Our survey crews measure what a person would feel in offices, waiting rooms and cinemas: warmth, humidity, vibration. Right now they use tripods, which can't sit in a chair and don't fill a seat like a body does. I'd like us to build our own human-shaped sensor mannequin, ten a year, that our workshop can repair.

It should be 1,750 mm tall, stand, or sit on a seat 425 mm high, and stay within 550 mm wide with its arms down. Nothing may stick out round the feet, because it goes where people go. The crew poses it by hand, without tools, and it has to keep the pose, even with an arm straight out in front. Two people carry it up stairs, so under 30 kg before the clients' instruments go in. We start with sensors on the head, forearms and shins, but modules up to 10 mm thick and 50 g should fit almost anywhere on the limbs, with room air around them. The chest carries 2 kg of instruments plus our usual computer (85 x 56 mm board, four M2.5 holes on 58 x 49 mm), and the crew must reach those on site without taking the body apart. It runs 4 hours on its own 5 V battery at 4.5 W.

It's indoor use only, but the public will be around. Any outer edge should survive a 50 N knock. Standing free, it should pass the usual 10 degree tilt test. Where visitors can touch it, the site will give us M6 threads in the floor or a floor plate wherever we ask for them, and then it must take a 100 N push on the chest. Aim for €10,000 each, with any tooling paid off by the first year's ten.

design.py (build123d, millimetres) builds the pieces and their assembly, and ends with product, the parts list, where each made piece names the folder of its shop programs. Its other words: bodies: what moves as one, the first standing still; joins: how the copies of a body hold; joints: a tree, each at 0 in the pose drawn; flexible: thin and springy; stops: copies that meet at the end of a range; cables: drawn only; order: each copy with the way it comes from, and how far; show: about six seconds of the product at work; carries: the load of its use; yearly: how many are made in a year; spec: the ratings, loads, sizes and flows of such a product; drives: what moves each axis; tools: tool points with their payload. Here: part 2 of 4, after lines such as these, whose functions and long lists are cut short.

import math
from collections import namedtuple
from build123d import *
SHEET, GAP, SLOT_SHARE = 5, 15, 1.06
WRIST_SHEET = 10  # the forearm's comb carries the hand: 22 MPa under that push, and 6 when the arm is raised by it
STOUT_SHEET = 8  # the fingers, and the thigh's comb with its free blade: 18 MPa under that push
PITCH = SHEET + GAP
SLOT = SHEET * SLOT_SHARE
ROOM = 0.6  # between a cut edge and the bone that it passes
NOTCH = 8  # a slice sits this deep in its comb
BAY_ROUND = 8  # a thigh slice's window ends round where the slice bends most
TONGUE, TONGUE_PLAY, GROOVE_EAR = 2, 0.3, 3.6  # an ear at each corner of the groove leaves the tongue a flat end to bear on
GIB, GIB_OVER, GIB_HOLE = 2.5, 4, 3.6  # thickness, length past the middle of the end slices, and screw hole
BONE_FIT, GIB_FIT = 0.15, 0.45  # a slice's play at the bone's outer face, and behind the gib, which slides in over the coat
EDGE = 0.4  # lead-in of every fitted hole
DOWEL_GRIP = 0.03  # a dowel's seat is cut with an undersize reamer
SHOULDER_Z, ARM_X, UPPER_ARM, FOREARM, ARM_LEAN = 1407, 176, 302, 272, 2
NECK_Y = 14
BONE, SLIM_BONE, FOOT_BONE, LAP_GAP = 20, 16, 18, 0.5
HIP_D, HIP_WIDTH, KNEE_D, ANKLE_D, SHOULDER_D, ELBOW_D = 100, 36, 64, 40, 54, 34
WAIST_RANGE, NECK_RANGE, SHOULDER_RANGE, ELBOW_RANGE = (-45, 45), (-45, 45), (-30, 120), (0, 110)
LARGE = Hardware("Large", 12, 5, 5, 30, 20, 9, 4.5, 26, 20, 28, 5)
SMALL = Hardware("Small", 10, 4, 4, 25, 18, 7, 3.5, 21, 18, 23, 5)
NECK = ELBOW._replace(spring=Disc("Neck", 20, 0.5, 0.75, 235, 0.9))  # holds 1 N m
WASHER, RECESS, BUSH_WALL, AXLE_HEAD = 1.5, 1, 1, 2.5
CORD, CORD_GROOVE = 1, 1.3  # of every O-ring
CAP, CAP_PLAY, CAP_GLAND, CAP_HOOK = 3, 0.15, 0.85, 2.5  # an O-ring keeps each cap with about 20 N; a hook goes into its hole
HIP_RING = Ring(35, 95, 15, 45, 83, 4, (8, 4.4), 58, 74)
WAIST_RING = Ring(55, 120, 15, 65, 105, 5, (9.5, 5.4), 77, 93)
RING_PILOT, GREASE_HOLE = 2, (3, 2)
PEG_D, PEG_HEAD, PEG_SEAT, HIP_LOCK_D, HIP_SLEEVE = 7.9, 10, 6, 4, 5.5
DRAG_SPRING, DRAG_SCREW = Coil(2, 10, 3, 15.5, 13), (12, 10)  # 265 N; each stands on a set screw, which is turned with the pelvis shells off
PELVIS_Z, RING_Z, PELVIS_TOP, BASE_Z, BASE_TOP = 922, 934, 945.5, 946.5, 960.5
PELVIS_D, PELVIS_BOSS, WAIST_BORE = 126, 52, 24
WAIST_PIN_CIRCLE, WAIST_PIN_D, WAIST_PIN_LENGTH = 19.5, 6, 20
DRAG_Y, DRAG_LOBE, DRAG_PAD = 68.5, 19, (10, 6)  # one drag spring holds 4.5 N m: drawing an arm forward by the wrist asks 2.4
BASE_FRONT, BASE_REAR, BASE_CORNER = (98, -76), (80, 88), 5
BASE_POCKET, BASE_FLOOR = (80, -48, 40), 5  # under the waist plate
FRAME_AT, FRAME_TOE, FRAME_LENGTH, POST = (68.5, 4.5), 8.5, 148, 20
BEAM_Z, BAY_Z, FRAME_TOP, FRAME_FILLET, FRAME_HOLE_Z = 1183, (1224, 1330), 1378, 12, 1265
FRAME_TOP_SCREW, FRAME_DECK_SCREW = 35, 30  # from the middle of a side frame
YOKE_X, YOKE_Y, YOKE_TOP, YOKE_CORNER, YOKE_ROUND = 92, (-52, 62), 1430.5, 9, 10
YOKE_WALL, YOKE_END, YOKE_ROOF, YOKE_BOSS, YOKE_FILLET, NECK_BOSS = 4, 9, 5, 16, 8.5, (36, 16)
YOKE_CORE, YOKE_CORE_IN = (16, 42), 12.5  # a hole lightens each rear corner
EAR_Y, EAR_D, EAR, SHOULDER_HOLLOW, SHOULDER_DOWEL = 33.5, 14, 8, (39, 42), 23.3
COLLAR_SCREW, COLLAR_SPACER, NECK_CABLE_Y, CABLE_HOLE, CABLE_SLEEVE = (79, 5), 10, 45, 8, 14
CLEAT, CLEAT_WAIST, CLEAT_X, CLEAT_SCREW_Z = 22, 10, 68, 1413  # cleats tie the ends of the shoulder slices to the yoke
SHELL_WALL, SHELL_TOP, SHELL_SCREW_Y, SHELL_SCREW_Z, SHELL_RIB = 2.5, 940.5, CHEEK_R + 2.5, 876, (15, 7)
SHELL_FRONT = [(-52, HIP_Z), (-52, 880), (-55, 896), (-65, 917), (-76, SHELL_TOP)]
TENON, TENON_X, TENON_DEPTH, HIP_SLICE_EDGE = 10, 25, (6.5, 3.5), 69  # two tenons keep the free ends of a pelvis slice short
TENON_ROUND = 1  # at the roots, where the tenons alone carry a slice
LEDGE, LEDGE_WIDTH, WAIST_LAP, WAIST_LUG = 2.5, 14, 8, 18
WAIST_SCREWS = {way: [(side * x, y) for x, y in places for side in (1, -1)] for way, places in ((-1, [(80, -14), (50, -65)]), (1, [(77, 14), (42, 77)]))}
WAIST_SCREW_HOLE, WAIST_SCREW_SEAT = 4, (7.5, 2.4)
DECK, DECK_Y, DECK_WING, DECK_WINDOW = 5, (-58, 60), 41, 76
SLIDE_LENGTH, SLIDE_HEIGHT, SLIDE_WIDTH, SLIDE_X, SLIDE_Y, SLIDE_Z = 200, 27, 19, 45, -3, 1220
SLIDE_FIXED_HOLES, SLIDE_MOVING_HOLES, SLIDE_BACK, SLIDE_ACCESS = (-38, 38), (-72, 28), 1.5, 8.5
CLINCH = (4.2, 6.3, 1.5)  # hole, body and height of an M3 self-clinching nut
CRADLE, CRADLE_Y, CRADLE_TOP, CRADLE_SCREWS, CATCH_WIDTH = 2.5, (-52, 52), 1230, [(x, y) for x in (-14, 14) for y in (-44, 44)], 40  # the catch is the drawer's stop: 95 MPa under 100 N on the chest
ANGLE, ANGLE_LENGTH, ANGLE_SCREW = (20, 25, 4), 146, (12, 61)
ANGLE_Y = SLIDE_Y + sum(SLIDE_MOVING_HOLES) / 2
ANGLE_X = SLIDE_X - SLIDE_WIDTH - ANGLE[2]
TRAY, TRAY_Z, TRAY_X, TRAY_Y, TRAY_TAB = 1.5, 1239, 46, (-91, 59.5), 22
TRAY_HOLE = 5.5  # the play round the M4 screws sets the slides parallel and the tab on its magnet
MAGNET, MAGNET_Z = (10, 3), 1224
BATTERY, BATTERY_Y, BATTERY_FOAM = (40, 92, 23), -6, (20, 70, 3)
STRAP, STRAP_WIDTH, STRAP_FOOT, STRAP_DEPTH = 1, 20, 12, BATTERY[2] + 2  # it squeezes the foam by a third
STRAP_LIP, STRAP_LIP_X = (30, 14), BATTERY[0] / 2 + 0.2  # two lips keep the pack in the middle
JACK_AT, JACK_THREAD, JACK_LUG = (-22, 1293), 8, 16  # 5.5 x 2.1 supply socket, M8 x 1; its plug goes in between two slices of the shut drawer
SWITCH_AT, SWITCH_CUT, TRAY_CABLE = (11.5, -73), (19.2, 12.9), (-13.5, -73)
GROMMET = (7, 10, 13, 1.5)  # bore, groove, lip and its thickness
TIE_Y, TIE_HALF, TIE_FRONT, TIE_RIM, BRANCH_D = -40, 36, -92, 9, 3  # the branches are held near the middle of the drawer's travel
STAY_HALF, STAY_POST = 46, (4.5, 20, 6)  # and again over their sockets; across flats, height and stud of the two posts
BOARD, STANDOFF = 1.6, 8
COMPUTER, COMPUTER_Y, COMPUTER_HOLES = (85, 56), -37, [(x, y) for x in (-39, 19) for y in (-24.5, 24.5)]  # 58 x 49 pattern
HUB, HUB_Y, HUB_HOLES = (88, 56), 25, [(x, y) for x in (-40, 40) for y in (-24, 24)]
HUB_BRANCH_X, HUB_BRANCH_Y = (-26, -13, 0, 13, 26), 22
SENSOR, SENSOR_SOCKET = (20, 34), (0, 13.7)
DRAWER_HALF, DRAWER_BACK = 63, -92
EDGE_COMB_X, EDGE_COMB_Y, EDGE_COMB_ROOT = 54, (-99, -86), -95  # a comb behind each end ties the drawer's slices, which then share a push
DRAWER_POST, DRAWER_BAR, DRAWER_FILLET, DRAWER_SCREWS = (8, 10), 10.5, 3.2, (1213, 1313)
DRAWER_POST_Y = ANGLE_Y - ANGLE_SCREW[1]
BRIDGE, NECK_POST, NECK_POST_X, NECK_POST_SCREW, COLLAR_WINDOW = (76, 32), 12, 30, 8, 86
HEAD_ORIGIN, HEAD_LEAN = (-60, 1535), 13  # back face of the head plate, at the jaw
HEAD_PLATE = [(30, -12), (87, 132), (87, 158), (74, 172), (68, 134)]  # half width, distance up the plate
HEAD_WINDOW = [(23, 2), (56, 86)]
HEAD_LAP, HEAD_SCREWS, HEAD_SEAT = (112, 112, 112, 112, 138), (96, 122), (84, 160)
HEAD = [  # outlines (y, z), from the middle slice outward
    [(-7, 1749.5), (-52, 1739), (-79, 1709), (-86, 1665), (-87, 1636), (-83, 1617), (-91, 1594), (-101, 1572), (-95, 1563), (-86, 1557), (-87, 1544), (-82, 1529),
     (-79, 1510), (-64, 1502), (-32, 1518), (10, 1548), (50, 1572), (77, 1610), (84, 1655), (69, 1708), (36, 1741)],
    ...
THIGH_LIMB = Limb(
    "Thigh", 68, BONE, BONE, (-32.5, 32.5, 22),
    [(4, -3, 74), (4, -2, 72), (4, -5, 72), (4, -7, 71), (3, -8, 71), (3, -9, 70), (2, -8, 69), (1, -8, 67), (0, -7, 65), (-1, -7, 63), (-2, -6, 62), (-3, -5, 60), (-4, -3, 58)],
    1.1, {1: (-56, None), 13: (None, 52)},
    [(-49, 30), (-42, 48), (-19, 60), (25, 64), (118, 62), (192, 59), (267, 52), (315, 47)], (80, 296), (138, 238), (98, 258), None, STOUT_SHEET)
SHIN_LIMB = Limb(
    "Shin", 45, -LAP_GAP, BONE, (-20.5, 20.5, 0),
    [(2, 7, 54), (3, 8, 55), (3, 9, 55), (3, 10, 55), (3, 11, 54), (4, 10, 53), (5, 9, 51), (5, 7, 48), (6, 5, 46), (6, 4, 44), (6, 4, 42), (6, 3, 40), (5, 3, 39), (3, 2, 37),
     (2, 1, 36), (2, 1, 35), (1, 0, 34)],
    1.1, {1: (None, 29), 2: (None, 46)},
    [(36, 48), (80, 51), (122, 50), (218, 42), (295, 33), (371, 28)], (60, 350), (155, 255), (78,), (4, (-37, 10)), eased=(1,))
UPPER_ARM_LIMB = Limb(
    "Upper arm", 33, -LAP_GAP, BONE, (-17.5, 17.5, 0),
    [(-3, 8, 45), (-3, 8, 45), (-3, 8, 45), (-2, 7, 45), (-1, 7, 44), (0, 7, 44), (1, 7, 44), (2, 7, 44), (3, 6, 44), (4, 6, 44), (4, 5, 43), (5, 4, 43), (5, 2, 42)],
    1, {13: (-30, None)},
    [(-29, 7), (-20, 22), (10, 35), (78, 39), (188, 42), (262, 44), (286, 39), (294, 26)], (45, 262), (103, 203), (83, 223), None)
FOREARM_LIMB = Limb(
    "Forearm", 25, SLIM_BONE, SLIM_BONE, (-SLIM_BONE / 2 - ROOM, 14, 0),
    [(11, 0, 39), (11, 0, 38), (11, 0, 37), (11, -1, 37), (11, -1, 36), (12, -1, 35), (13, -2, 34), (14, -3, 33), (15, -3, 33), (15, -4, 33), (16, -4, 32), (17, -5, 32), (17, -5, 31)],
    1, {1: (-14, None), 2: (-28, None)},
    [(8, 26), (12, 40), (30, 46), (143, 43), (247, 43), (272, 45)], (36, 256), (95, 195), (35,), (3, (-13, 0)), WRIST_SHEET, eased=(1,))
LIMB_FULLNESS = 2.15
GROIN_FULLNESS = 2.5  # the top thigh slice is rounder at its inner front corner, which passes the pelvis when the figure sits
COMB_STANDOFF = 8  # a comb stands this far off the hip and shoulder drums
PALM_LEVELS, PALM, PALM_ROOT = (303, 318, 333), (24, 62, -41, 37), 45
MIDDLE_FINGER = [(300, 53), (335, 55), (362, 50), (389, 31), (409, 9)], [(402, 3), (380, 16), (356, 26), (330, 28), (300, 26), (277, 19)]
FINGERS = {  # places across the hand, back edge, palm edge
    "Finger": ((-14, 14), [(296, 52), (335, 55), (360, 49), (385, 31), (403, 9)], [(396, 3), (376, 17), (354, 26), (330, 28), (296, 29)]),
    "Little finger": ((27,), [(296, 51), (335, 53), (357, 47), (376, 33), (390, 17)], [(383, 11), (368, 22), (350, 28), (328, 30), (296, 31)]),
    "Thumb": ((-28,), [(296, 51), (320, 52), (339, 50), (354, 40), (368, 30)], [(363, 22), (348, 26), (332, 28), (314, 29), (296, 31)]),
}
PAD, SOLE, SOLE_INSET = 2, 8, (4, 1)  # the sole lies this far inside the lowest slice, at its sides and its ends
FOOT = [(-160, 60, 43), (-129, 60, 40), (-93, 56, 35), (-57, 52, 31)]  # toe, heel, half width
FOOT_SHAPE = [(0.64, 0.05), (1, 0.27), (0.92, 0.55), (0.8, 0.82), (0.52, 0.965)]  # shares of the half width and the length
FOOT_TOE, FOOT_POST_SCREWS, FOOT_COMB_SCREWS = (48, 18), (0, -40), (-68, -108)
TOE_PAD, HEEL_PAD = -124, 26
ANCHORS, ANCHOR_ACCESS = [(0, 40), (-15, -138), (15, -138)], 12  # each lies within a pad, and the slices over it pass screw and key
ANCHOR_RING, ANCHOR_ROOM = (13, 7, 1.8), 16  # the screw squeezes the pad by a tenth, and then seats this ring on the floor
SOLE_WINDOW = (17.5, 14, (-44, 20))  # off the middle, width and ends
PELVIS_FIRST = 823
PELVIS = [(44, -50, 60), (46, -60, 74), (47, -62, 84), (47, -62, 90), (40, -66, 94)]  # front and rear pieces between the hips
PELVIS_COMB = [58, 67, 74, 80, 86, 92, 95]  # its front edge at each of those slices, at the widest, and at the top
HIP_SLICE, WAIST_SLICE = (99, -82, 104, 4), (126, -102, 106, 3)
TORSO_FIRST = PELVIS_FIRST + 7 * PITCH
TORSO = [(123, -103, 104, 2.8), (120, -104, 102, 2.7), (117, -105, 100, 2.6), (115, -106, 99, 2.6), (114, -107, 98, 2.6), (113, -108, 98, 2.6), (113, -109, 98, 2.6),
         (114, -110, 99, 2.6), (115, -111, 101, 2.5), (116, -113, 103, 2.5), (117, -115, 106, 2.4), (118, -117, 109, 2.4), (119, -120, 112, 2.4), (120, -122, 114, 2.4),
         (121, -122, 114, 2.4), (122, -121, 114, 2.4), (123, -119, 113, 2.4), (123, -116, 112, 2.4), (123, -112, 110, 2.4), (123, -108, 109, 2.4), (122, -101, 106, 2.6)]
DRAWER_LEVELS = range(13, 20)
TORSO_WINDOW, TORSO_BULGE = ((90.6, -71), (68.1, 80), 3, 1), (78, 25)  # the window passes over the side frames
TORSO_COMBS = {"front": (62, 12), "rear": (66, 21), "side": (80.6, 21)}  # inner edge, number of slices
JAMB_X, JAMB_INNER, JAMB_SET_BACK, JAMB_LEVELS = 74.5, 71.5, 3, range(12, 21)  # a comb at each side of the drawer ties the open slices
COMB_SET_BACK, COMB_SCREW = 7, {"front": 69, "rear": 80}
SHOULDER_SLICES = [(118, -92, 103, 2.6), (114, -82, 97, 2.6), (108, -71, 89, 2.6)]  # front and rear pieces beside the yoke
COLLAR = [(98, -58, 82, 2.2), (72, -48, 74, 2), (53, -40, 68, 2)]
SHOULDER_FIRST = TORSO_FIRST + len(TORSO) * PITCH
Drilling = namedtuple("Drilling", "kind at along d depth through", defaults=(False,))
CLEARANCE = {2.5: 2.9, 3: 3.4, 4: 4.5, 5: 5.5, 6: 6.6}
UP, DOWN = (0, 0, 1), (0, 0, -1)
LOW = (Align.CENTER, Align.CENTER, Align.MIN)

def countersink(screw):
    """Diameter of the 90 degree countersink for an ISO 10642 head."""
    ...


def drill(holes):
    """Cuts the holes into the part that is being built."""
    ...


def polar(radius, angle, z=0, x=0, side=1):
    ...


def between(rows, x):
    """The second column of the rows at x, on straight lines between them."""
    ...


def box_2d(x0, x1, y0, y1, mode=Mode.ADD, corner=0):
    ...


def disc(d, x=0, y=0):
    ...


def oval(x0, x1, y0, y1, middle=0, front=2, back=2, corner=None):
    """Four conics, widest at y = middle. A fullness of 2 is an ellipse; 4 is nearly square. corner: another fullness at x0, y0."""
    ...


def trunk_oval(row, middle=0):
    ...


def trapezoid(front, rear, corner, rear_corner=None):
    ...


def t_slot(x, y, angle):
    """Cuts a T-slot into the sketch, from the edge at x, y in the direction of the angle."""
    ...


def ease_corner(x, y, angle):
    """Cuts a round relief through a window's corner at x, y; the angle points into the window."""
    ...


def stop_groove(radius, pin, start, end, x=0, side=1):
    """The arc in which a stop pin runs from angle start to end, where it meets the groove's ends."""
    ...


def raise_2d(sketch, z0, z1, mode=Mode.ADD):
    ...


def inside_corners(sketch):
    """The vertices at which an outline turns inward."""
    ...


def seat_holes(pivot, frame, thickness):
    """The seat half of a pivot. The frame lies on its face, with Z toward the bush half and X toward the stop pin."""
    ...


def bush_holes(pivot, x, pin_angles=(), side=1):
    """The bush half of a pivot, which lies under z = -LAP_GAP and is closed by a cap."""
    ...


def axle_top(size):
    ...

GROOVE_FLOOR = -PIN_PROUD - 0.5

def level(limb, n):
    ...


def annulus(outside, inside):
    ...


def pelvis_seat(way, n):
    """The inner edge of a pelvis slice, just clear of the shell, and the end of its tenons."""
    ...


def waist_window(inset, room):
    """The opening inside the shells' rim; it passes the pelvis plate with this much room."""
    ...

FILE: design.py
# ================================================================ trunk
def frame_point(along, side=1, out=0):
    """A point of a side frame in plan, measured rearward from its middle."""
    sin, cos = math.sin(math.radians(FRAME_TOE)), math.cos(math.radians(FRAME_TOE))
    return side * (FRAME_AT[0] - along * sin + out * cos), FRAME_AT[1] + along * cos + out * sin


FRAME_POST = (FRAME_LENGTH - POST) / 2
BASE, BASE_SEAT = BASE_TOP - BASE_Z, RING_Z + WAIST_RING.width - BASE_Z
BASE_RECESS_D = WAIST_RING.outside + 3


def base_outline():
    return trapezoid(BASE_FRONT, BASE_REAR, BASE_CORNER)


def base_pocket():
    with BuildSketch() as sketch:
        Circle(BASE_RECESS_D / 2)
        box_2d(-BASE_POCKET[0], BASE_POCKET[0], *BASE_POCKET[1:], corner=8.5)
        Circle(WAIST_RING.inner_shoulder / 2, mode=Mode.SUBTRACT)
    return sketch.sketch


def waist_groove():
    return stop_groove(WAIST_PIN_CIRCLE, WAIST_PIN_D, -90 - WAIST_RANGE[1], -90 - WAIST_RANGE[0])


def base_holes():
    ring = WAIST_RING
    return [Drilling("milled", (0, 0, 0), UP, WAIST_BORE, BASE, True),
            *[Drilling("drilled", polar(ring.inner_circle / 2, a, BASE_SEAT), UP, CLEARANCE[ring.screw], BASE - BASE_SEAT, True) for a in range(0, 360, 45)],
            *[Drilling("sunk", (*frame_point(s, side), 0), UP, 5, BASE, True) for side in (1, -1) for s in (-FRAME_POST, FRAME_POST)],
            *[Drilling("sunk", (0, y, 0), UP, 3, BASE, True) for y in (-COMB_SCREW["front"], COMB_SCREW["rear"])]]


def make_waist_plate():
    with BuildPart() as part:
        raise_2d(base_outline(), 0, BASE)
        raise_2d(annulus(BASE_RECESS_D, WAIST_RING.bore - 0.02), 0, BASE_SEAT, Mode.SUBTRACT)
        raise_2d(base_pocket(), 0, BASE - BASE_FLOOR, Mode.SUBTRACT)
        chamfer([e for e in part.edges().filter_by(GeomType.CIRCLE).group_by(Axis.Z)[0] if abs(2 * e.radius - WAIST_RING.bore) < 0.1], EDGE)
        raise_2d(waist_groove(), 0, -GROOVE_FLOOR, Mode.SUBTRACT)
        drill(base_holes())
    return part.part


def side_frame_outline():
    """X is the height above the waist plate. Both sides take the same frame."""
    half, opening = FRAME_LENGTH / 2, FRAME_LENGTH / 2 - POST
    with BuildSketch() as sketch:
        box_2d(0, FRAME_TOP - BASE_TOP, -half, half)
        fillet(sketch.vertices().group_by(Axis.X)[-1], POST)
        box_2d(-POST, BEAM_Z - BASE_TOP, -opening, opening, Mode.SUBTRACT, FRAME_FILLET)
        box_2d(BAY_Z[0] - BASE_TOP, BAY_Z[1] - BASE_TOP, -opening, opening, Mode.SUBTRACT, FRAME_FILLET)
    return sketch.sketch


def side_frame_holes():
    rear = Drilling("drilled", (FRAME_HOLE_Z - BASE_TOP, FRAME_LENGTH / 2, POST / 2), (0, -1, 0), CLEARANCE[4], POST, True)
    return [rear] + [hole for way in (-1, 1) for hole in (
        Drilling("tapped", (0, way * FRAME_POST, POST / 2), (1, 0, 0), 5, 18),
        Drilling("tapped", (BEAM_Z - BASE_TOP, way * FRAME_DECK_SCREW, POST / 2), (1, 0, 0), 4, 13),
        Drilling("tapped", (FRAME_TOP - BASE_TOP, way * FRAME_TOP_SCREW, POST / 2), (-1, 0, 0), 5, 17))]


def make_side_frame():
    with BuildPart() as part:
        raise_2d(side_frame_outline(), 0, POST)
        drill(side_frame_holes())
    return part.part


YOKE, YOKE_GRIP = YOKE_TOP - FRAME_TOP, 15
YOKE_SCREWS = [frame_point(s, side) for side in (1, -1) for s in (-FRAME_TOP_SCREW, FRAME_TOP_SCREW)]


def yoke_outline():
    with BuildSketch() as sketch:
        box_2d(-YOKE_X, YOKE_X, *YOKE_Y, corner=YOKE_CORNER)
    return sketch.sketch


def yoke_pocket():
    """The hollow under the yoke, which leaves a block in each corner for the screws."""
    (wide, front), (narrow, rear), boss = YOKE_SCREWS[0], YOKE_SCREWS[1], YOKE_BOSS / 2
    with BuildSketch() as sketch:
        box_2d(-round(wide - boss), round(wide - boss), YOKE_Y[0] + YOKE_WALL, 0)
        box_2d(-round(narrow - boss), round(narrow - boss), 0, YOKE_Y[1] - YOKE_WALL)
        box_2d(YOKE_END - YOKE_X, YOKE_X - YOKE_END, round(front + boss), round(rear - boss))
        fillet(sketch.vertices(), YOKE_FILLET)
    return sketch.sketch


def neck_frame():
    return Plane((0, NECK_Y, YOKE), x_dir=(0, -1, 0), z_dir=UP)


def yoke_holes():
    axis = SHOULDER_Z - FRAME_TOP
    return [*seat_holes(NECK, neck_frame(), NECK_BOSS[1]),
            *[Drilling("flat", (x, y, YOKE), DOWN, 9.5, YOKE - YOKE_GRIP) for x, y in YOKE_SCREWS],
            *[Drilling("drilled", (x, y, 0), UP, CLEARANCE[5], YOKE_GRIP, True) for x, y in YOKE_SCREWS],
            *[Drilling("flat", (side * (YOKE_X - YOKE_CORE_IN), YOKE_Y[1] - YOKE_CORE_IN, 0), UP, *YOKE_CORE) for side in (1, -1)],
            *[Drilling("tapped", (side * COLLAR_SCREW[0], COLLAR_SCREW[1], YOKE), DOWN, 3, YOKE_ROOF, True) for side in (1, -1)],
            *[Drilling("tapped", (side * CLEAT_X, YOKE_Y[way > 0], CLEAT_SCREW_Z - FRAME_TOP), (0, -way, 0), 3, 8) for side in (1, -1) for way in (-1, 1)],
            Drilling("drilled", (0, NECK_CABLE_Y, YOKE), DOWN, CABLE_HOLE, YOKE_ROOF, True),
            *[Drilling("tapped", (side * YOKE_X, y, axis), (-side, 0, 0), 5, 9.5) for side in (1, -1) for y in (-EAR_Y, EAR_Y)],
            *[Drilling("reamed", (side * YOKE_X, 0, axis - SHOULDER_DOWEL), (-side, 0, 0), 4 - DOWEL_GRIP, 5) for side in (1, -1)],
            *[Drilling("drilled", (side * YOKE_X, 0, axis), (-side, 0, 0), CABLE_HOLE + 4, YOKE_END, True) for side in (1, -1)]]


def make_yoke():
    with BuildPart() as part:
        raise_2d(yoke_outline(), 0, YOKE)
        with BuildSketch(Plane.YZ):
            box_2d(YOKE_Y[0] - 1, YOKE_Y[1] + 1, YOKE - YOKE_ROUND, YOKE + 1)
            box_2d(*YOKE_Y, 0, YOKE, Mode.SUBTRACT, YOKE_ROUND)
            box_2d(YOKE_Y[0] + YOKE_ROUND, YOKE_Y[1] - YOKE_ROUND, 0, YOKE + 2, Mode.SUBTRACT)
        extrude(amount=YOKE_X + 1, both=True, mode=Mode.SUBTRACT)
        raise_2d(yoke_pocket(), 0, YOKE - YOKE_ROOF, Mode.SUBTRACT)
        raise_2d(disc(NECK_BOSS[0], 0, NECK_Y), YOKE - YOKE_ROOF, YOKE - NECK_BOSS[1])
        drill(yoke_holes())
    return part.part


# ================================================================ neck
def bridge_outline():
    with BuildSketch() as sketch:
        RectangleRounded(BRIDGE[1], BRIDGE[0], 6)
    return sketch.sketch


def neck_groove():
    return stop_groove(NECK.pin_circle, SMALL.pin, *NECK_RANGE)


def bridge_holes():
    return [*bush_holes(NECK, 0), *[Drilling("sunk", (x, y, -LAP_GAP), DOWN, 4, BONE, True) for y in (-NECK_POST_X, NECK_POST_X) for x in (-NECK_POST_SCREW, NECK_POST_SCREW)]]


def make_neck_bridge():
    with BuildPart() as part:
        raise_2d(bridge_outline(), -LAP_GAP, -LAP_GAP - BONE)
        raise_2d(neck_groove(), -LAP_GAP, GROOVE_FLOOR, Mode.SUBTRACT)
        drill(bridge_holes())
    return part.part


NECK_POST_Z = YOKE_TOP + LAP_GAP + BONE


def head_point(up, ahead=0):
    """(y, z) of a point that lies so far up the head plate and ahead of its back face."""
    sin, cos = math.sin(math.radians(HEAD_LEAN)), math.cos(math.radians(HEAD_LEAN))
    return HEAD_ORIGIN[0] + up * sin - ahead * cos, HEAD_ORIGIN[1] + up * cos + ahead * sin


def neck_post_outline():
    """X runs to the back and Y up, in the figure's own coordinates."""
    foot, waist = BRIDGE[1] / 2, BRIDGE[1] / 2 - 3
    bends = [(NECK_Y + waist, 1545), (NECK_Y + waist + 2, 1625), head_point(HEAD_SEAT[1], -24), head_point(HEAD_SEAT[0], -22), (NECK_Y - waist, 1560)]
    with BuildSketch() as sketch:
        Polygon((NECK_Y + foot, NECK_POST_Z), *bends[:3], head_point(HEAD_SEAT[1]), head_point(HEAD_SEAT[0]), *bends[3:], (NECK_Y - foot, NECK_POST_Z), align=None)
        fillet([v for v in sketch.vertices() if any(math.dist((v.X, v.Y), b) < 0.01 for b in bends)], 15)
    return sketch.sketch


def neck_post_holes():
    back = polar(1, -HEAD_LEAN)
    return [*[Drilling("tapped", (NECK_Y + y, NECK_POST_Z, NECK_POST / 2), (0, 1, 0), 4, 12) for y in (-NECK_POST_SCREW, NECK_POST_SCREW)],
            *[Drilling("tapped", (*head_point(up), NECK_POST / 2), back, 4, 13) for up in HEAD_SCREWS]]


def make_neck_post():
    with BuildPart() as part:
        raise_2d(neck_post_outline(), 0, NECK_POST)
        drill(neck_post_holes())
    return part.part


# ================================================================ acrylic: laser-cut
def plate(sketch, holes=(), thickness=SHEET):
    with BuildPart() as part:
        raise_2d(sketch, 0, thickness)
        drill(holes)
    return part.part


def root(limb, n):
    """How far out the slice's slot and the comb's notch meet."""
    return round(between(limb.edge, level(limb, n))) - NOTCH


def limb_slice(limb, n):
    """X runs outward and Y to the back. The right limb takes the same slice turned over."""
    x, y, radius = limb.rows[n - 1]
    a = round(radius / limb.oval ** (1 / 3))
    b = round(a * limb.oval)
    front, back = limb.relief.get(n, (None, None))
    groin = GROIN_FULLNESS if limb is THIGH_LIMB and n == 1 else None
    with BuildSketch() as sketch:
        add(oval(x - a, x + a, front or y - b, back or y + b, y, 4 if front else LIMB_FULLNESS, 4 if back else LIMB_FULLNESS, groin))
        inner, (ahead, behind, bay) = limb.face - limb.depth - GIB - GIB_FIT, limb.window
        box_2d(inner, limb.face + BONE_FIT, ahead, behind, Mode.SUBTRACT, 1)
        for edge in (ahead, behind) if bay else ():
            box_2d(inner - bay, limb.face + BAY_ROUND, math.copysign(BONE / 2 + 1, edge), edge, Mode.SUBTRACT, BAY_ROUND)
        if n in limb.eased:
            ease_corner(limb.face + BONE_FIT, ahead if front else behind, 135 if front else -135)
        box_2d(limb.face, root(limb, n), -limb.sheet * SLOT_SHARE / 2, limb.sheet * SLOT_SHARE / 2, Mode.SUBTRACT)
    return plate(sketch.sketch)


def make_thigh_slice(n):
    return limb_slice(THIGH_LIMB, n)


def make_shin_slice(n):
    return limb_slice(SHIN_LIMB, n)


def make_upper_arm_slice(n):
    return limb_slice(UPPER_ARM_LIMB, n)


def make_forearm_slice(n):
    return limb_slice(FOREARM_LIMB, n)


def notch(down, out):
    """Cuts the notch for one slice into a comb whose X runs down."""
    box_2d(down + SHEET / 2 - SLOT, down + SHEET / 2, out, out + 40, Mode.SUBTRACT)


def limb_comb(limb, top, bottom, hand=None):
    """X runs down the limb and Y outward. top, bottom: corners of the inner edge beyond the tongue."""
    (start, end), face = limb.tongue, limb.face
    inner = [*top, (start, face + 0.1), (start, face - TONGUE), (end, face - TONGUE), (end, face + 0.1), *bottom]
    with BuildSketch() as sketch:
        with BuildLine():
            if hand:
                finger_lines(limb.edge + hand[0], hand[1])
            else:
                Spline(limb.edge)
            Polyline(limb.edge[0], *inner, hand[1][-1] if hand else limb.edge[-1])
        make_face()
        for n in range(1, len(limb.rows) + 1):
            notch(level(limb, n), root(limb, n))
        for down in PALM_LEVELS if hand else ():
            notch(down, PALM_ROOT)
    return plate(sketch.sketch, thickness=limb.sheet)


def finger_lines(back, palm):
    outer = Spline(back)
    TangentArc(back[-1], palm[0], tangent=outer % 1)
    Spline(palm)


def make_thigh_comb():
    face = THIGH_LIMB.face
    return limb_comb(THIGH_LIMB, [(THIGH_LIMB.edge[0][0], face + COMB_STANDOFF), (HIP_D / 2, face + COMB_STANDOFF), (HIP_D / 2 + 8, face + 0.1)], [(THIGH_LIMB.edge[-1][0], face + 0.1)])


def make_shin_comb():
    face = SHIN_LIMB.face
    return limb_comb(SHIN_LIMB, [(SHIN_LIMB.edge[0][0], face + 0.1)], [(SHIN_LIMB.edge[-1][0], face + 0.1)])


def make_upper_arm_comb():
    face, clear = UPPER_ARM_LIMB.face, UPPER_ARM - ELBOW_D / 2 - 3
    return limb_comb(UPPER_ARM_LIMB, [(SHOULDER_D / 2 - 4, UPPER_ARM_LIMB.edge[0][1]), (SHOULDER_D / 2, face + 0.1)], [(clear, face + 0.1), (clear, SLIM_BONE + 6)])


def make_forearm_comb():
    """It runs on through the wrist as the middle finger."""
    face = FOREARM_LIMB.face
    return limb_comb(FOREARM_LIMB, [(FOREARM_LIMB.edge[0][0], face + 3), (ELBOW_D / 2 + 1, face + 0.1)], [(FOREARM, face + 0.1)], MIDDLE_FINGER)


def make_gib(limb):
    """X runs down from the first slice. The thigh and the upper arm take the same gib"""
    with BuildSketch() as sketch:
        box_2d(-GIB_OVER, (len(limb.rows) - 1) * PITCH + GIB_OVER, -limb.depth / 2, limb.depth / 2, corner=2)
        with Locations([(x - limb.first, 0) for x in limb.screws]):
            Circle(GIB_HOLE / 2, mode=Mode.SUBTRACT)
    return plate(sketch.sketch, thickness=GIB)


def finger_plate(name):
    _, back, palm = FINGERS[name]
    with BuildSketch() as sketch:
        with BuildLine():
            finger_lines(back, palm)
            Line(palm[-1], back[0])
        make_face()
        for down in PALM_LEVELS:
            notch(down, PALM_ROOT)
    return plate(sketch.sketch, thickness=STOUT_SHEET)


def make_finger():
    return finger_plate("Finger")


def make_little_finger():
    return finger_plate("Little finger")


def make_thumb():
    return finger_plate("Thumb")


def make_palm_slice():
    with BuildSketch() as sketch:
        add(oval(*PALM, 0, 3, 3))
        for y, slot in [(0, WRIST_SHEET * SLOT_SHARE)] + [(y, STOUT_SHEET * SLOT_SHARE) for places, _, _ in FINGERS.values() for y in places]:
            box_2d(0, PALM_ROOT, y - slot / 2, y + slot / 2, Mode.SUBTRACT)
    return plate(sketch.sketch)


def foot_outline(toe, heel, half):
    side = [(u * half, toe + v * (heel - toe)) for u, v in FOOT_SHAPE]
    with BuildSketch() as sketch:
        with BuildLine():
            other = [(-x, y) for x, y in side[::-1]]
            Spline(*other[2:], (0, toe), *side, (0, heel), *other[:2], periodic=True)
        make_face()
        split(bisect_by=Plane.YZ)
        mirror(about=Plane.YZ)
    return sketch.sketch


def foot_root(n):
    return FOOT[n - 1][0] + 18


def make_foot_slice(n):
    front = FOOT_TOE[0] if n == 1 else ANKLE_D / 2
    with BuildSketch() as sketch:
        add(foot_outline(*FOOT[n - 1]))
        box_2d(-FOOT_BONE / 2 - ROOM, FOOT_BONE / 2 + ROOM, -front - ROOM, ANKLE_D / 2 + ROOM, Mode.SUBTRACT, 0.5)
        for side in (1, -1) if n > 1 else ():
            ease_corner(side * (FOOT_BONE / 2 + ROOM), -front - ROOM, 90 + side * 45)
        box_2d(-SLOT / 2, SLOT / 2, foot_root(n), 0, Mode.SUBTRACT)
        with Locations(ANCHORS):
            Circle(ANCHOR_ACCESS / 2, mode=Mode.SUBTRACT)
    return plate(sketch.sketch)


def make_foot_comb():
    """X runs to the back from the ankle, and Y up from the sole."""
    top, back = 3 * PITCH + SHEET + 4, -ANKLE_D / 2 - 1
    instep = [(foot_root(n) - NOTCH, (n - 1) * PITCH + SHEET) for n in range(1, len(FOOT) + 1)]
    with BuildSketch() as sketch:
        with BuildLine():
            Spline(*instep, (instep[-1][0] + 12, top))
            Polyline((instep[-1][0] + 12, top), (back, top), (back, FOOT_TOE[1] + 7), (-FOOT_TOE[0] - 1, FOOT_TOE[1] + 1), (-FOOT_TOE[0] - 1, 0), (foot_root(1), 0), (foot_root(1), SHEET), instep[0])
        make_face()
        for n in range(2, len(FOOT) + 1):
            box_2d(foot_root(n) - 40, foot_root(n), (n - 1) * PITCH, (n - 1) * PITCH + SLOT, Mode.SUBTRACT)
        for y in FOOT_COMB_SCREWS:
            t_slot(y, 0, 90)
    return plate(sketch.sketch)


def pelvis_slice(way, n):
    clear, tenon = pelvis_seat(way, n)
    with BuildSketch() as sketch:
        if n <= len(PELVIS):
            half, out = PELVIS[n - 1][0], PELVIS[n - 1][1 if way < 0 else 2]
            add(oval(-half, half, clear - abs(out - clear), clear + abs(out - clear), clear, 2.6, 2.6))
            box_2d(-half - 1, half + 1, clear, clear - way * 60, Mode.SUBTRACT)
        else:
            add(trunk_oval(HIP_SLICE))
            box_2d(-HIP_SLICE_EDGE, HIP_SLICE_EDGE, clear, -clear, Mode.SUBTRACT)
            box_2d(-120, 120, way * 0.3, -way * 120, Mode.SUBTRACT)
        for x in (-TENON_X, TENON_X):
            box_2d(x - TENON / 2, x + TENON / 2, tenon, clear + way)
        if n <= len(PELVIS):
            fillet(inside_corners(sketch), TENON_ROUND)
    return plate(sketch.sketch)


def make_front_pelvis_slice(n):
    return pelvis_slice(-1, n)


def make_rear_pelvis_slice(n):
    return pelvis_slice(1, n)


def make_pelvis_comb():
    """X runs forward and Y up. It goes over the tips of the front pelvis slices, in line with the belly comb."""
    tips = [-row[1] for row in PELVIS + [HIP_SLICE]]
    levels = [PELVIS_FIRST + k * PITCH for k in range(len(tips))]
    heights = [levels[0] - 7, *levels[1:], SHELL_TOP]
    inner = [-pelvis_seat(-1, n + 1)[0] for n in range(len(tips))] + [1 - SHELL_FRONT[-1][0]]
    edge = list(zip(PELVIS_COMB, heights))
    with BuildSketch() as sketch:
        with BuildLine():
            Spline(edge)
            Polyline(edge[0], *zip(inner, heights), edge[-1])
        make_face()
        for tip, z in zip(tips, levels):
            box_2d(0, tip, z + SHEET / 2 - SLOT, z + SHEET / 2, Mode.SUBTRACT)
    return plate(sketch.sketch)


def waist_slice_holes(way):
    return [hole for x, y in WAIST_SCREWS[way] for hole in (
        Drilling("flat", (x, y, SHEET), DOWN, *WAIST_SCREW_SEAT), Drilling("drilled", (x, y, SHEET), DOWN, WAIST_SCREW_HOLE, SHEET, True))]


def make_waist_slice(way):
    """Each half comes off with its pelvis shell."""
    with BuildSketch() as sketch:
        add(trunk_oval(WAIST_SLICE))
        add(waist_window(WAIST_LAP, 2), mode=Mode.SUBTRACT)
        with Locations(WAIST_SCREWS[way]):
            Circle(WAIST_LUG / 2)
        box_2d(-150, 150, way * 0.3, -way * 150, Mode.SUBTRACT)
        fillet(inside_corners(sketch), WAIST_LUG / 6)
    return plate(sketch.sketch, waist_slice_holes(way))


def torso_z(n):
    return TORSO_FIRST + (n - 1) * PITCH


def torso_reach(which, n):
    """How far a torso slice reaches to the side, front or rear."""
    return abs(TORSO[n - 1][("side", "front", "rear").index(which)])


def torso_root(which, n):
    return torso_reach(which, n) - COMB_SET_BACK - NOTCH


def jamb_root(n):
    half, front, _, fullness = TORSO[n - 1]
    return round(-front * (1 - ((JAMB_X + SHEET / 2) / half) ** fullness) ** (1 / fullness)) - JAMB_SET_BACK - NOTCH


def slide_notches(n, y):
    """Cuts room for the ends of the slides into the one level that they cross."""
    if abs(torso_z(n) - SLIDE_Z) < SLIDE_HEIGHT / 2:
        for side in (1, -1):
            box_2d(side * (ANGLE_X - 1), side * (SLIDE_X + 1), 0, SLIDE_Y + y * (SLIDE_LENGTH / 2 + 1), Mode.SUBTRACT)


def make_torso_slice(n):
    (_, front, _, fullness), (half, rim) = TORSO[n - 1], TORSO_BULGE
    with BuildSketch() as sketch:
        add(trunk_oval(TORSO[n - 1]))
        add(trapezoid(*TORSO_WINDOW), mode=Mode.SUBTRACT)
        add(oval(-half, half, front + rim, 0, -half / 2, fullness), mode=Mode.SUBTRACT)
        box_2d(-torso_root("side", n), torso_root("side", n), -SLOT / 2, SLOT / 2, Mode.SUBTRACT)
        box_2d(-SLOT / 2, SLOT / 2, -torso_root("front", n) if n <= TORSO_COMBS["front"][1] else 0, torso_root("rear", n), Mode.SUBTRACT)
        for x in (-JAMB_X, JAMB_X) if n in JAMB_LEVELS else ():
            box_2d(x - SLOT / 2, x + SLOT / 2, -jamb_root(n), 0, Mode.SUBTRACT)
        if n in DRAWER_LEVELS:
            box_2d(-DRAWER_HALF - 3, DRAWER_HALF + 3, -150, 0, Mode.SUBTRACT)
            slide_notches(n, 1)
    return plate(sketch.sketch)


def make_drawer_slice(n):
    n += DRAWER_LEVELS[0] - 1
    with BuildSketch() as sketch:
        add(trunk_oval(TORSO[n - 1]))
        box_2d(-DRAWER_HALF, DRAWER_HALF, -150, DRAWER_BACK, Mode.INTERSECT)
        box_2d(-SLOT / 2, SLOT / 2, -torso_root("front", n), 0, Mode.SUBTRACT)
        for x in (-EDGE_COMB_X, EDGE_COMB_X):
            box_2d(x - SLOT / 2, x + SLOT / 2, EDGE_COMB_ROOT, 0, Mode.SUBTRACT)
        slide_notches(n, -1)
    return plate(sketch.sketch)


def upright_comb(rows, inner):
    """X runs away from the body's axis and Y up. rows: (height, outer edge, root) of each slice; inner: the other corners, from the top."""
    edge = [(rows[0][1], inner[-1][1]), *[(out, z) for z, out, _ in rows[1:-1]], (rows[-1][1], inner[0][1])]
    with BuildSketch() as sketch:
        with BuildLine():
            Spline(edge)
            Polyline(edge[-1], *inner, edge[0])
        make_face()
        for z, _, start in rows:
            box_2d(start, start + 40, z - SHEET / 2, z - SHEET / 2 + SLOT, Mode.SUBTRACT)
    return sketch.sketch


def torso_rows(which, levels):
    return [(torso_z(n), torso_reach(which, n) - COMB_SET_BACK, torso_root(which, n)) for n in levels]


def torso_comb(which):
    inner, count = TORSO_COMBS[which]
    tail = [(ROOM - BASE_FRONT[1], z) for z in (BASE_TOP, BASE_Z + 1)] if which == "front" else []  # ahead of the waist plate
    with BuildSketch() as sketch:
        add(upright_comb(torso_rows(which, range(1, count + 1)), [(inner, torso_z(count) + (SHEET / 2 if which == "front" else 7)), (inner, BASE_TOP), *tail]))
        if which in COMB_SCREW:
            t_slot(COMB_SCREW[which], BASE_TOP, 90)
    return plate(sketch.sketch)


def make_belly_comb():
    return torso_comb("front")


def make_spine_comb():
    return torso_comb("rear")


def make_flank_comb():
    return torso_comb("side")


def make_jamb_comb():
    rows = [(torso_z(n), jamb_root(n) + NOTCH, jamb_root(n)) for n in JAMB_LEVELS]
    return plate(upright_comb(rows, [(JAMB_INNER, rows[-1][0] + 7), (JAMB_INNER, rows[0][0] - 7)]))


def make_drawer_comb():
    top, bottom, back = torso_z(DRAWER_LEVELS[-1]) + 7, torso_z(DRAWER_LEVELS[0]) - 7, -DRAWER_POST_Y - DRAWER_POST[1] / 2
    with BuildSketch() as sketch:
        add(upright_comb(torso_rows("front", DRAWER_LEVELS), [(back, top), (back, bottom)]))
        box_2d(0, -DRAWER_BACK, TRAY_Z - DRAWER_FILLET, TRAY_Z + TRAY + DRAWER_BAR + DRAWER_FILLET + 1, Mode.SUBTRACT, 1)
        with Locations([(-DRAWER_POST_Y, z) for z in DRAWER_SCREWS]):
            Circle(2, mode=Mode.SUBTRACT)
    return plate(sketch.sketch)


def make_drawer_edge_comb():
    """X runs forward and Y up"""
    levels, (front, back) = [torso_z(n) for n in DRAWER_LEVELS], EDGE_COMB_Y
    with BuildSketch() as sketch:
        box_2d(-back, -front, levels[0] - 7, levels[-1] + 7, corner=1)
        for z in levels:
            box_2d(-EDGE_COMB_ROOT, -front, z - SHEET / 2, z - SHEET / 2 + SLOT, Mode.SUBTRACT)
    return plate(sketch.sketch)


def make_cable_bridge():
    """It lies on the top torso slice; a slit sleeve grips each branch in its hole"""
    with BuildSketch() as sketch:
        box_2d(-TIE_HALF, TIE_HALF, TIE_FRONT, TIE_Y + TIE_RIM, corner=4)
        with Locations([(x, TIE_Y) for x in HUB_BRANCH_X]):
            Circle(CABLE_HOLE / 2, mode=Mode.SUBTRACT)
    return plate(sketch.sketch)


STAY_SCREWS = [(x, y) for x, y in HUB_HOLES if y > 0]


def stay_holes():
    return [Drilling("drilled", (x, y, SHEET), DOWN, CLEARANCE[2.5], SHEET, True) for x, y in STAY_SCREWS]

def make_cable_stay():
    """It stands over the hub board's sockets, and its sleeves keep the drawer's travel off them"""
    with BuildSketch() as sketch:
        box_2d(-STAY_HALF, STAY_HALF, HUB_BRANCH_Y - TIE_RIM, HUB_BRANCH_Y + TIE_RIM, corner=4)
        with Locations([(x, HUB_BRANCH_Y) for x in HUB_BRANCH_X]):
            Circle(CABLE_HOLE / 2, mode=Mode.SUBTRACT)
    return plate(sketch.sketch, stay_holes())


def collar_rows(way):
    """Height, comb's edge and root of the slices beside and above the yoke, at the front (-1) or rear (1)."""
    rows = []
    for k, row in enumerate(SHOULDER_SLICES + COLLAR):
        reach = abs(row[1 if way < 0 else 2])
        window = abs(YOKE_Y[way > 0]) if k < len(SHOULDER_SLICES) else COLLAR_WINDOW / 2 + way * NECK_Y
        start = max(reach - COMB_SET_BACK - NOTCH, round((reach + window) / 2))
        rows.append((SHOULDER_FIRST + k * PITCH, min(start + NOTCH, reach - 1), start))
    return rows


def shoulder_slice(way, n):
    row, clear = SHOULDER_SLICES[n - 1], YOKE_Y[way > 0] + way * 0.4
    with BuildSketch() as sketch:
        add(trunk_oval(row))
        box_2d(-150, 150, clear, -way * 150, Mode.SUBTRACT)
        half = round(sketch.sketch.bounding_box().max.X) - 7
        box_2d(-half, half, -150, 150, Mode.INTERSECT)
        box_2d(-SLOT / 2, SLOT / 2, 0, way * collar_rows(way)[n - 1][2], Mode.SUBTRACT)
        for x in (-CLEAT_X, CLEAT_X) if n < len(SHOULDER_SLICES) else ():
            box_2d(x - CLEAT_WAIST / 2 - 0.15, x + CLEAT_WAIST / 2 + 0.15, 0, YOKE_Y[way > 0] + way * SLOT, Mode.SUBTRACT)
    return plate(sketch.sketch)


def make_shoulder_cleat():
    """Y runs up from the lowest shoulder slice. Two slices sit in its notches and the third on its top"""
    with BuildSketch() as sketch:
        box_2d(-CLEAT / 2, CLEAT / 2, SHEET / 2, 2 * PITCH - SHEET / 2)
        box_2d(-CLEAT_WAIST / 2, CLEAT_WAIST / 2, -SHEET / 2, SHEET / 2)
        for way in (-1, 1):
            box_2d(way * CLEAT_WAIST / 2, way * CLEAT, PITCH - SHEET / 2, PITCH - SHEET / 2 + SLOT, Mode.SUBTRACT)
        add(disc(4, 0, CLEAT_SCREW_Z - SHOULDER_FIRST), mode=Mode.SUBTRACT)
    return plate(sketch.sketch)


def make_front_shoulder_slice(n):
    return shoulder_slice(-1, n)


def make_rear_shoulder_slice(n):
    return shoulder_slice(1, n)


def make_collar_slice(n):
    k = len(SHOULDER_SLICES) + n - 1
    with BuildSketch() as sketch:
        add(trunk_oval(COLLAR[n - 1], NECK_Y))
        add(disc(COLLAR_WINDOW, 0, NECK_Y), mode=Mode.SUBTRACT)
        box_2d(-SLOT / 2, SLOT / 2, -collar_rows(-1)[k][2], collar_rows(1)[k][2], Mode.SUBTRACT)
        if n == 1:
            with Locations([(side * COLLAR_SCREW[0], COLLAR_SCREW[1]) for side in (1, -1)]):
                Circle(2, mode=Mode.SUBTRACT)
    return plate(sketch.sketch)


def collar_comb(way):
    rows, neck, wall = collar_rows(way), COLLAR_WINDOW / 2 + way * NECK_Y - 2, abs(YOKE_Y[way > 0]) + 0.4
    with BuildSketch() as sketch:
        add(upright_comb(rows, [(neck, rows[-1][0] + SHEET / 2), (neck, rows[0][0] - 7)]))
        box_2d(0, wall, FRAME_TOP - YOKE, YOKE_TOP + 0.4, Mode.SUBTRACT, YOKE_ROUND + 0.4)
    return plate(sketch.sketch)


def make_throat_comb():
    return collar_comb(-1)


def make_nape_comb():
    return collar_comb(1)


def make_head_slice(n):
    """X runs to the back and Y up. The slot opens downward, along the head plate."""
    with BuildSketch() as sketch:
        with BuildLine():
            Spline(HEAD[n - 1], periodic=True)
        make_face()
        with Locations(Location((*head_point(0, SHEET / 2), 0), -HEAD_LEAN)):
            box_2d(-SLOT / 2, SLOT / 2, -60, HEAD_LAP[n - 1], Mode.SUBTRACT)
    return plate(sketch.sketch)


def make_head_plate():
    with BuildSketch() as sketch:
        Polygon(*HEAD_PLATE, *[(-x, up) for x, up in HEAD_PLATE[::-1]], align=None)
        fillet(sketch.vertices().group_by(Axis.Y)[0], 14)
        add(trapezoid(*HEAD_WINDOW, 6), mode=Mode.SUBTRACT)
        for k in range(1 - len(HEAD), len(HEAD)):
            box_2d(k * PITCH - SLOT / 2, k * PITCH + SLOT / 2, HEAD_LAP[abs(k)], 250, Mode.SUBTRACT)
        with Locations([(x, up) for x in (-NECK_POST_X, NECK_POST_X) for up in HEAD_SCREWS]):
            Circle(CLEARANCE[4] / 2, mode=Mode.SUBTRACT)
    return plate(sketch.sketch)


# ================================================================ sheet metal and sections
def sole_holes():
    return [*[Drilling("sunk", (0, y, 0), UP, 4, SOLE, True) for y in FOOT_POST_SCREWS], *[Drilling("sunk", (0, y, 0), UP, 3, SOLE, True) for y in FOOT_COMB_SCREWS],
            *[Drilling("drilled", (x, y, 0), UP, CLEARANCE[6], SOLE, True) for x, y in ANCHORS]]  # for ISO 4762 M6


def sole_outline():
    (toe, heel, half), (sides, ends) = FOOT[0], SOLE_INSET
    return foot_outline(toe + ends, heel - ends, half - sides)


def make_sole():
    aside, width, ends = SOLE_WINDOW
    with BuildSketch() as sketch:
        add(sole_outline())
        with Locations([(x, sum(ends) / 2) for x in (-aside, aside)]):
            SlotCenterToCenter(ends[1] - ends[0], width, rotation=90, mode=Mode.SUBTRACT)
    return plate(sketch.sketch, sole_holes(), SOLE)


def sole_pad(start, end):
    """Rubber under one end of the sole."""
    with BuildSketch() as sketch:
        add(sole_outline())
        box_2d(-FOOT[0][2], FOOT[0][2], start, end, Mode.INTERSECT)
        with Locations(ANCHORS):
            Circle(ANCHOR_ROOM / 2, mode=Mode.SUBTRACT)
    return plate(sketch.sketch, thickness=PAD)


def make_toe_pad():
    return sole_pad(FOOT[0][0], TOE_PAD)


def make_heel_pad():
    return sole_pad(HEEL_PAD, FOOT[0][1])


DECK_SCREWS = [frame_point(s, side) for side in (1, -1) for s in (-FRAME_DECK_SCREW, FRAME_DECK_SCREW)]


def deck_holes():
    return [*[Drilling("tapped", (x, y, DECK), DOWN, 4, DECK, True) for x, y in CRADLE_SCREWS],
            *[Drilling("drilled", (x, y, DECK), DOWN, CLEARANCE[4], DECK, True) for x, y in DECK_SCREWS]]


def make_chest_deck():
    wing = [frame_point(s, 1, out) for s, out in ((-DECK_WING, -POST), (-DECK_WING, POST / 2), (DECK_WING, POST / 2), (DECK_WING, -POST))]
    corners = [(wing[0][0] - 12, DECK_Y[0]), *wing, (wing[3][0] - 12, DECK_Y[1])]
    with BuildSketch() as sketch:
        Polygon(*corners, *[(-x, y) for x, y in corners[::-1]], align=None)
        fillet(sketch.vertices(), 3)
        Circle(DECK_WINDOW / 2, mode=Mode.SUBTRACT)
    return plate(sketch.sketch, deck_holes(), DECK)


def bent_strip(points, thickness):
    """The section of a strip whose middle follows the points, bent to an inner radius of one thickness."""
    with BuildSketch() as sketch:
        with BuildLine() as line:
            FilletPolyline(points, radius=1.5 * thickness)
        trace(line.line, line_width=thickness)
    return sketch.sketch


CRADLE_FLANGE = CRADLE_TOP - BEAM_Z
CATCH_Y = TRAY_Y[1] + MAGNET[1]


def make_slide_cradle():
    x, mid = SLIDE_X + CRADLE / 2, CRADLE / 2
    with BuildPart() as part:
        extrude(Plane.XZ.offset(-CRADLE_Y[0]) * bent_strip([(-x, CRADLE_FLANGE), (-x, mid), (x, mid), (x, CRADLE_FLANGE)], CRADLE), CRADLE_Y[1] - CRADLE_Y[0], dir=(0, 1, 0))
        extrude(Plane.YZ * bent_strip([(CRADLE_Y[1], mid), (CATCH_Y + mid, mid), (CATCH_Y + mid, CRADLE_FLANGE + 1)], CRADLE), CATCH_WIDTH / 2, both=True)
        drill([Drilling("drilled", (x, y, 0), UP, CLEARANCE[4], CRADLE) for x, y in CRADLE_SCREWS])
        drill([Drilling("drilled", (side * SLIDE_X, SLIDE_Y + y, SLIDE_Z - BEAM_Z), (side, 0, 0), CLEARANCE[4], CRADLE) for side in (1, -1) for y in SLIDE_FIXED_HOLES])
    return part.part


def tray_angle_holes():
    """The angle's corner runs along Y; its legs point along X and Z."""
    return [*[Drilling("tapped", (0, SLIDE_Y + y - ANGLE_Y, TRAY_Z - SLIDE_Z), (1, 0, 0), 4, ANGLE[2], True) for y in SLIDE_MOVING_HOLES],
            *[Drilling("tapped", (ANGLE_SCREW[0], y, 0), UP, 4, ANGLE[2], True) for y in (-ANGLE_SCREW[1], ANGLE_SCREW[1])]]


def make_tray_angle():
    width, height, wall = ANGLE
    with BuildPart() as part:
        with BuildSketch(Plane.XZ):
            box_2d(0, width, 0, wall)
            box_2d(0, wall, 0, height)
        extrude(amount=ANGLE_LENGTH / 2, both=True)
        drill(tray_angle_holes())
    return part.part


STRAP_SCREW = BATTERY[1] / 2 + STRAP + 8
STRAP_NUTS = [(0, BATTERY_Y + way * STRAP_SCREW) for way in (-1, 1)]
POST_SCREWS, TRAY_SCREWS = ([(side * (ANGLE_X + ANGLE_SCREW[0]), ANGLE_Y + way * ANGLE_SCREW[1]) for side in (1, -1)] for way in (-1, 1))
DRAWER_POST_X = (-SHEET / 2 - DRAWER_POST[0], -SHEET / 2)
STANDOFFS = [(x, COMPUTER_Y + y) for x, y in COMPUTER_HOLES] + [(x, HUB_Y + y) for x, y in HUB_HOLES]
STANDOFF_D = 4.2


def drawer_post_outline():
    """A bar across the tray, and the upright that carries the drawer's comb and the supply socket. Y = 0 is the top of the tray."""
    floor, half = TRAY_Z + TRAY, ANGLE_X + ANGLE[0]
    with BuildSketch() as sketch:
        box_2d(-half, half, 0, DRAWER_BAR)
        box_2d(*DRAWER_POST_X, DRAWER_SCREWS[0] - 6 - floor, DRAWER_SCREWS[1] + 6 - floor)
        box_2d(JACK_AT[0], DRAWER_POST_X[1], JACK_AT[1] - floor - JACK_LUG / 2, JACK_AT[1] - floor + JACK_LUG / 2)
        add(disc(JACK_LUG, JACK_AT[0], JACK_AT[1] - floor))
        fillet(inside_corners(sketch), DRAWER_FILLET)
    return sketch.sketch


def drawer_post_holes():
    floor, middle = TRAY_Z + TRAY, DRAWER_POST[1] / 2
    return [*[Drilling("drilled", (x, DRAWER_BAR, middle), (0, -1, 0), TRAY_HOLE, DRAWER_BAR, True) for x, _ in POST_SCREWS],
            *[Drilling("tapped", (DRAWER_POST_X[1], z - floor, middle), (-1, 0, 0), 3, DRAWER_POST[0], True) for z in DRAWER_SCREWS],
            Drilling("tapped", (JACK_AT[0], JACK_AT[1] - floor, DRAWER_POST[1]), DOWN, JACK_THREAD, DRAWER_POST[1], True)]


def make_drawer_post():
    return plate(drawer_post_outline(), drawer_post_holes(), DRAWER_POST[1])


def tray_floor():
    """The flat part of the tray, up to where its tab bends down."""
    with BuildSketch() as sketch:
        box_2d(-TRAY_X, TRAY_X, TRAY_Y[0], TRAY_Y[1] - 4 * TRAY, corner=3)
        box_2d(-CATCH_WIDTH / 2, CATCH_WIDTH / 2, 0, TRAY_Y[1] - 2 * TRAY)
        box_2d(DRAWER_POST_X[0] - DRAWER_FILLET, DRAWER_POST_X[1] + DRAWER_FILLET, TRAY_Y[0], DRAWER_POST_Y + DRAWER_POST[1] / 2 + ROOM, Mode.SUBTRACT)
        with Locations(SWITCH_AT):
            Rectangle(*SWITCH_CUT, mode=Mode.SUBTRACT)
        with Locations(TRAY_SCREWS + POST_SCREWS):
            Circle(TRAY_HOLE / 2, mode=Mode.SUBTRACT)
        with Locations(STRAP_NUTS):
            Circle(CLINCH[0] / 2, mode=Mode.SUBTRACT)
        with Locations(STANDOFFS):
            Circle(STANDOFF_D / 2, mode=Mode.SUBTRACT)
        with Locations(TRAY_CABLE):
            Circle(GROMMET[1] / 2, mode=Mode.SUBTRACT)
    return sketch.sketch


def make_tray():
    mid = TRAY / 2
    with BuildPart() as part:
        raise_2d(tray_floor(), 0, TRAY)
        extrude(Plane.YZ * bent_strip([(TRAY_Y[1] - 3 * TRAY, mid), (TRAY_Y[1] - mid, mid), (TRAY_Y[1] - mid, -TRAY_TAB)], TRAY), CATCH_WIDTH / 2, both=True)
    return part.part


def make_battery_strap():
    """Z = 0 is the underside of the tray."""
    end, mid = BATTERY[1] / 2 + 1.5 * STRAP, STRAP / 2
    half = [(end + mid + STRAP_FOOT - 1, -mid), (end, -mid), (end, -STRAP_DEPTH - mid)]
    lip = [(STRAP_LIP_X + mid, STRAP_LIP[1] - STRAP_DEPTH), (STRAP_LIP_X + mid, -STRAP_DEPTH - mid)]
    with BuildPart() as part:
        for points, plane, width in ((half, Plane.YZ, STRAP_WIDTH), (lip, Plane.XZ, STRAP_LIP[0])):
            extrude(plane * bent_strip(points + [(-u, z) for u, z in points[::-1]], STRAP), width / 2, both=True)
        drill([Drilling("drilled", (0, way * STRAP_SCREW, 0), DOWN, CLEARANCE[3], STRAP) for way in (-1, 1)])
    return part.part


# ================================================================ turned pieces, washers and springs
def turned(points):
    """The solid whose half section is (radius, z)."""
    with BuildPart() as part:
        with BuildSketch(Plane.XZ):
            Polygon(*points, align=None)
        revolve(axis=Axis.Z)
    return part.part


def axle_section(size):
    r, top, bore, sink = size.axle / 2 - 0.01, axle_top(size), CLEARANCE[size.screw] / 2, countersink(size.screw) / 2
    return [(sink, top), (bore, top - sink + bore), (bore, -size.seat), (r - EDGE, -size.seat), (r, EDGE - size.seat), (r, top - AXLE_HEAD),
            (size.head / 2, top - AXLE_HEAD), (size.head / 2, top - EDGE), (size.head / 2 - EDGE, top)]


def make_large_axle():
    return turned(axle_section(LARGE))


def make_small_axle():
    return turned(axle_section(SMALL))


def plug_section(d, length, lead=EDGE):
    return [(0, 0), (d / 2 - lead, 0), (d / 2, lead), (d / 2, length), (0, length)]


CAP_GROOVE_Z = CAP / 2 + 0.1


def cap_section(size):
    return plug_section(size.cap - CAP_PLAY, CAP)


def cap_groove(size):
    """Diameter and ends of the groove for the O-ring."""
    return size.cap - 2 * CAP_GLAND, CAP_GROOVE_Z - CORD_GROOVE / 2, CAP_GROOVE_Z + CORD_GROOVE / 2


def cap_holes(size):
    return [Drilling("drilled", (size.cap / 2 - 3.5, 0, CAP), DOWN, CAP_HOOK, CAP, True)]


def cap(size):
    with BuildPart() as part:
        add(turned(cap_section(size)))
        d, start, end = cap_groove(size)
        raise_2d(annulus(size.cap, d), start, end, Mode.SUBTRACT)
        drill(cap_holes(size))
    return part.part


def make_large_cap():
    return cap(LARGE)


def make_small_cap():
    return cap(SMALL)


def make_drag_pad():
    return turned(plug_section(*DRAG_PAD))


def pin_section(d, length, head, height, lead=EDGE):
    """Z = 0 is the underside of the head."""
    return [(0, -length), (d / 2 - EDGE, -length), (d / 2, lead - length), (d / 2, 0), (head / 2, 0), (head / 2, height - EDGE), (head / 2 - EDGE, height), (0, height)]


def peg_section():
    """It is hardened and ground, slips into the thigh, and is shut in by the pressure ring."""
    return pin_section(HIP_LOCK_D - 0.02, HIP_RING.width - HIP_RING.counterbore[1] + PEG_SEAT, PEG_D, PEG_HEAD)


def make_hip_stop_peg():
    return turned(peg_section())


def make_hip_lock_sleeve():
    """It fills the race's counterbore, so that the lock pin is sheared and not bent."""
    return tube(PEG_D, HIP_LOCK_D + 0.2, HIP_SLEEVE)


def washer_holes(pivot):
    return [Drilling("drilled", polar(pivot.pin_circle, a, WASHER), DOWN, pivot.lock_hole if a else pivot.size.pin + 0.2, WASHER, True) for a in (0, *pivot.locks)]


def washer_outline(pivot):
    return annulus(pivot.washer, pivot.bore)


def make_friction_washer(pivot):
    """The stop pin keeps it from turning on the seat half."""
    return plate(washer_outline(pivot), washer_holes(pivot), WASHER)


def hip_washer_holes():
    return [Drilling("drilled", (way * HIP_RING.outer_circle / 2, 0, WASHER), DOWN, PEG_D + 0.2, WASHER, True) for way in (1, -1)]


def hip_washer_outline():
    return annulus(HIP_RING.outside, HIP_RING.outer_shoulder - 2)


def make_hip_friction_washer():
    return plate(hip_washer_outline(), hip_washer_holes(), WASHER)


def tube(outside, inside, length):
    with BuildPart() as part:
        Cylinder(outside / 2, length, align=LOW)
        Cylinder(inside / 2, length, align=LOW, mode=Mode.SUBTRACT)
    return part.part


def make_drag_spring():
    return tube(DRAG_SPRING.outer, DRAG_SPRING.outer - 2 * DRAG_SPRING.wire, DRAG_SPRING.fitted)


# ================================================================ boards
def bare_board(size, holes):
    with BuildPart() as part:
        with BuildSketch():
            RectangleRounded(*size, 3)
            for at in holes:
                add(disc(2.7, *at), mode=Mode.SUBTRACT)
        extrude(amount=BOARD)
    return part.part


def make_hub_board():
    return bare_board(HUB, HUB_HOLES)


def make_sensor_board():
    return bare_board(SENSOR, [])


# ================================================================ bought parts
def make_inner_race(ring):
    middle = (ring.inner_shoulder + ring.outer_shoulder) / 2
    with BuildPart() as part:
        add(tube(ring.inner_shoulder + 1, ring.bore, ring.width))
        with Locations((0, 0, 1)):
            add(tube(middle - 0.2, ring.bore, ring.width - 2))
        with PolarLocations(ring.inner_circle / 2, 8):
            Hole(ring.screw / 2)
    return part.part


def make_outer_race(ring):
    """The counterbores open toward +Z."""
    middle = (ring.inner_shoulder + ring.outer_shoulder) / 2
    with BuildPart() as part:
        add(tube(ring.outside, ring.outer_shoulder, ring.width))
        with Locations((0, 0, 1)):
            add(tube(ring.outside, middle, ring.width - 2))
        with Locations((0, 0, ring.width)), PolarLocations(ring.outer_circle / 2, 8):
            CounterBoreHole(CLEARANCE[ring.screw] / 2, ring.counterbore[0] / 2, ring.counterbore[1])
        drill([Drilling("flat", (0, way * ring.outside / 2, ring.width / 2), (0, -way, 0), *GREASE_HOLE) for way in (-1, 1)])
    return part.part
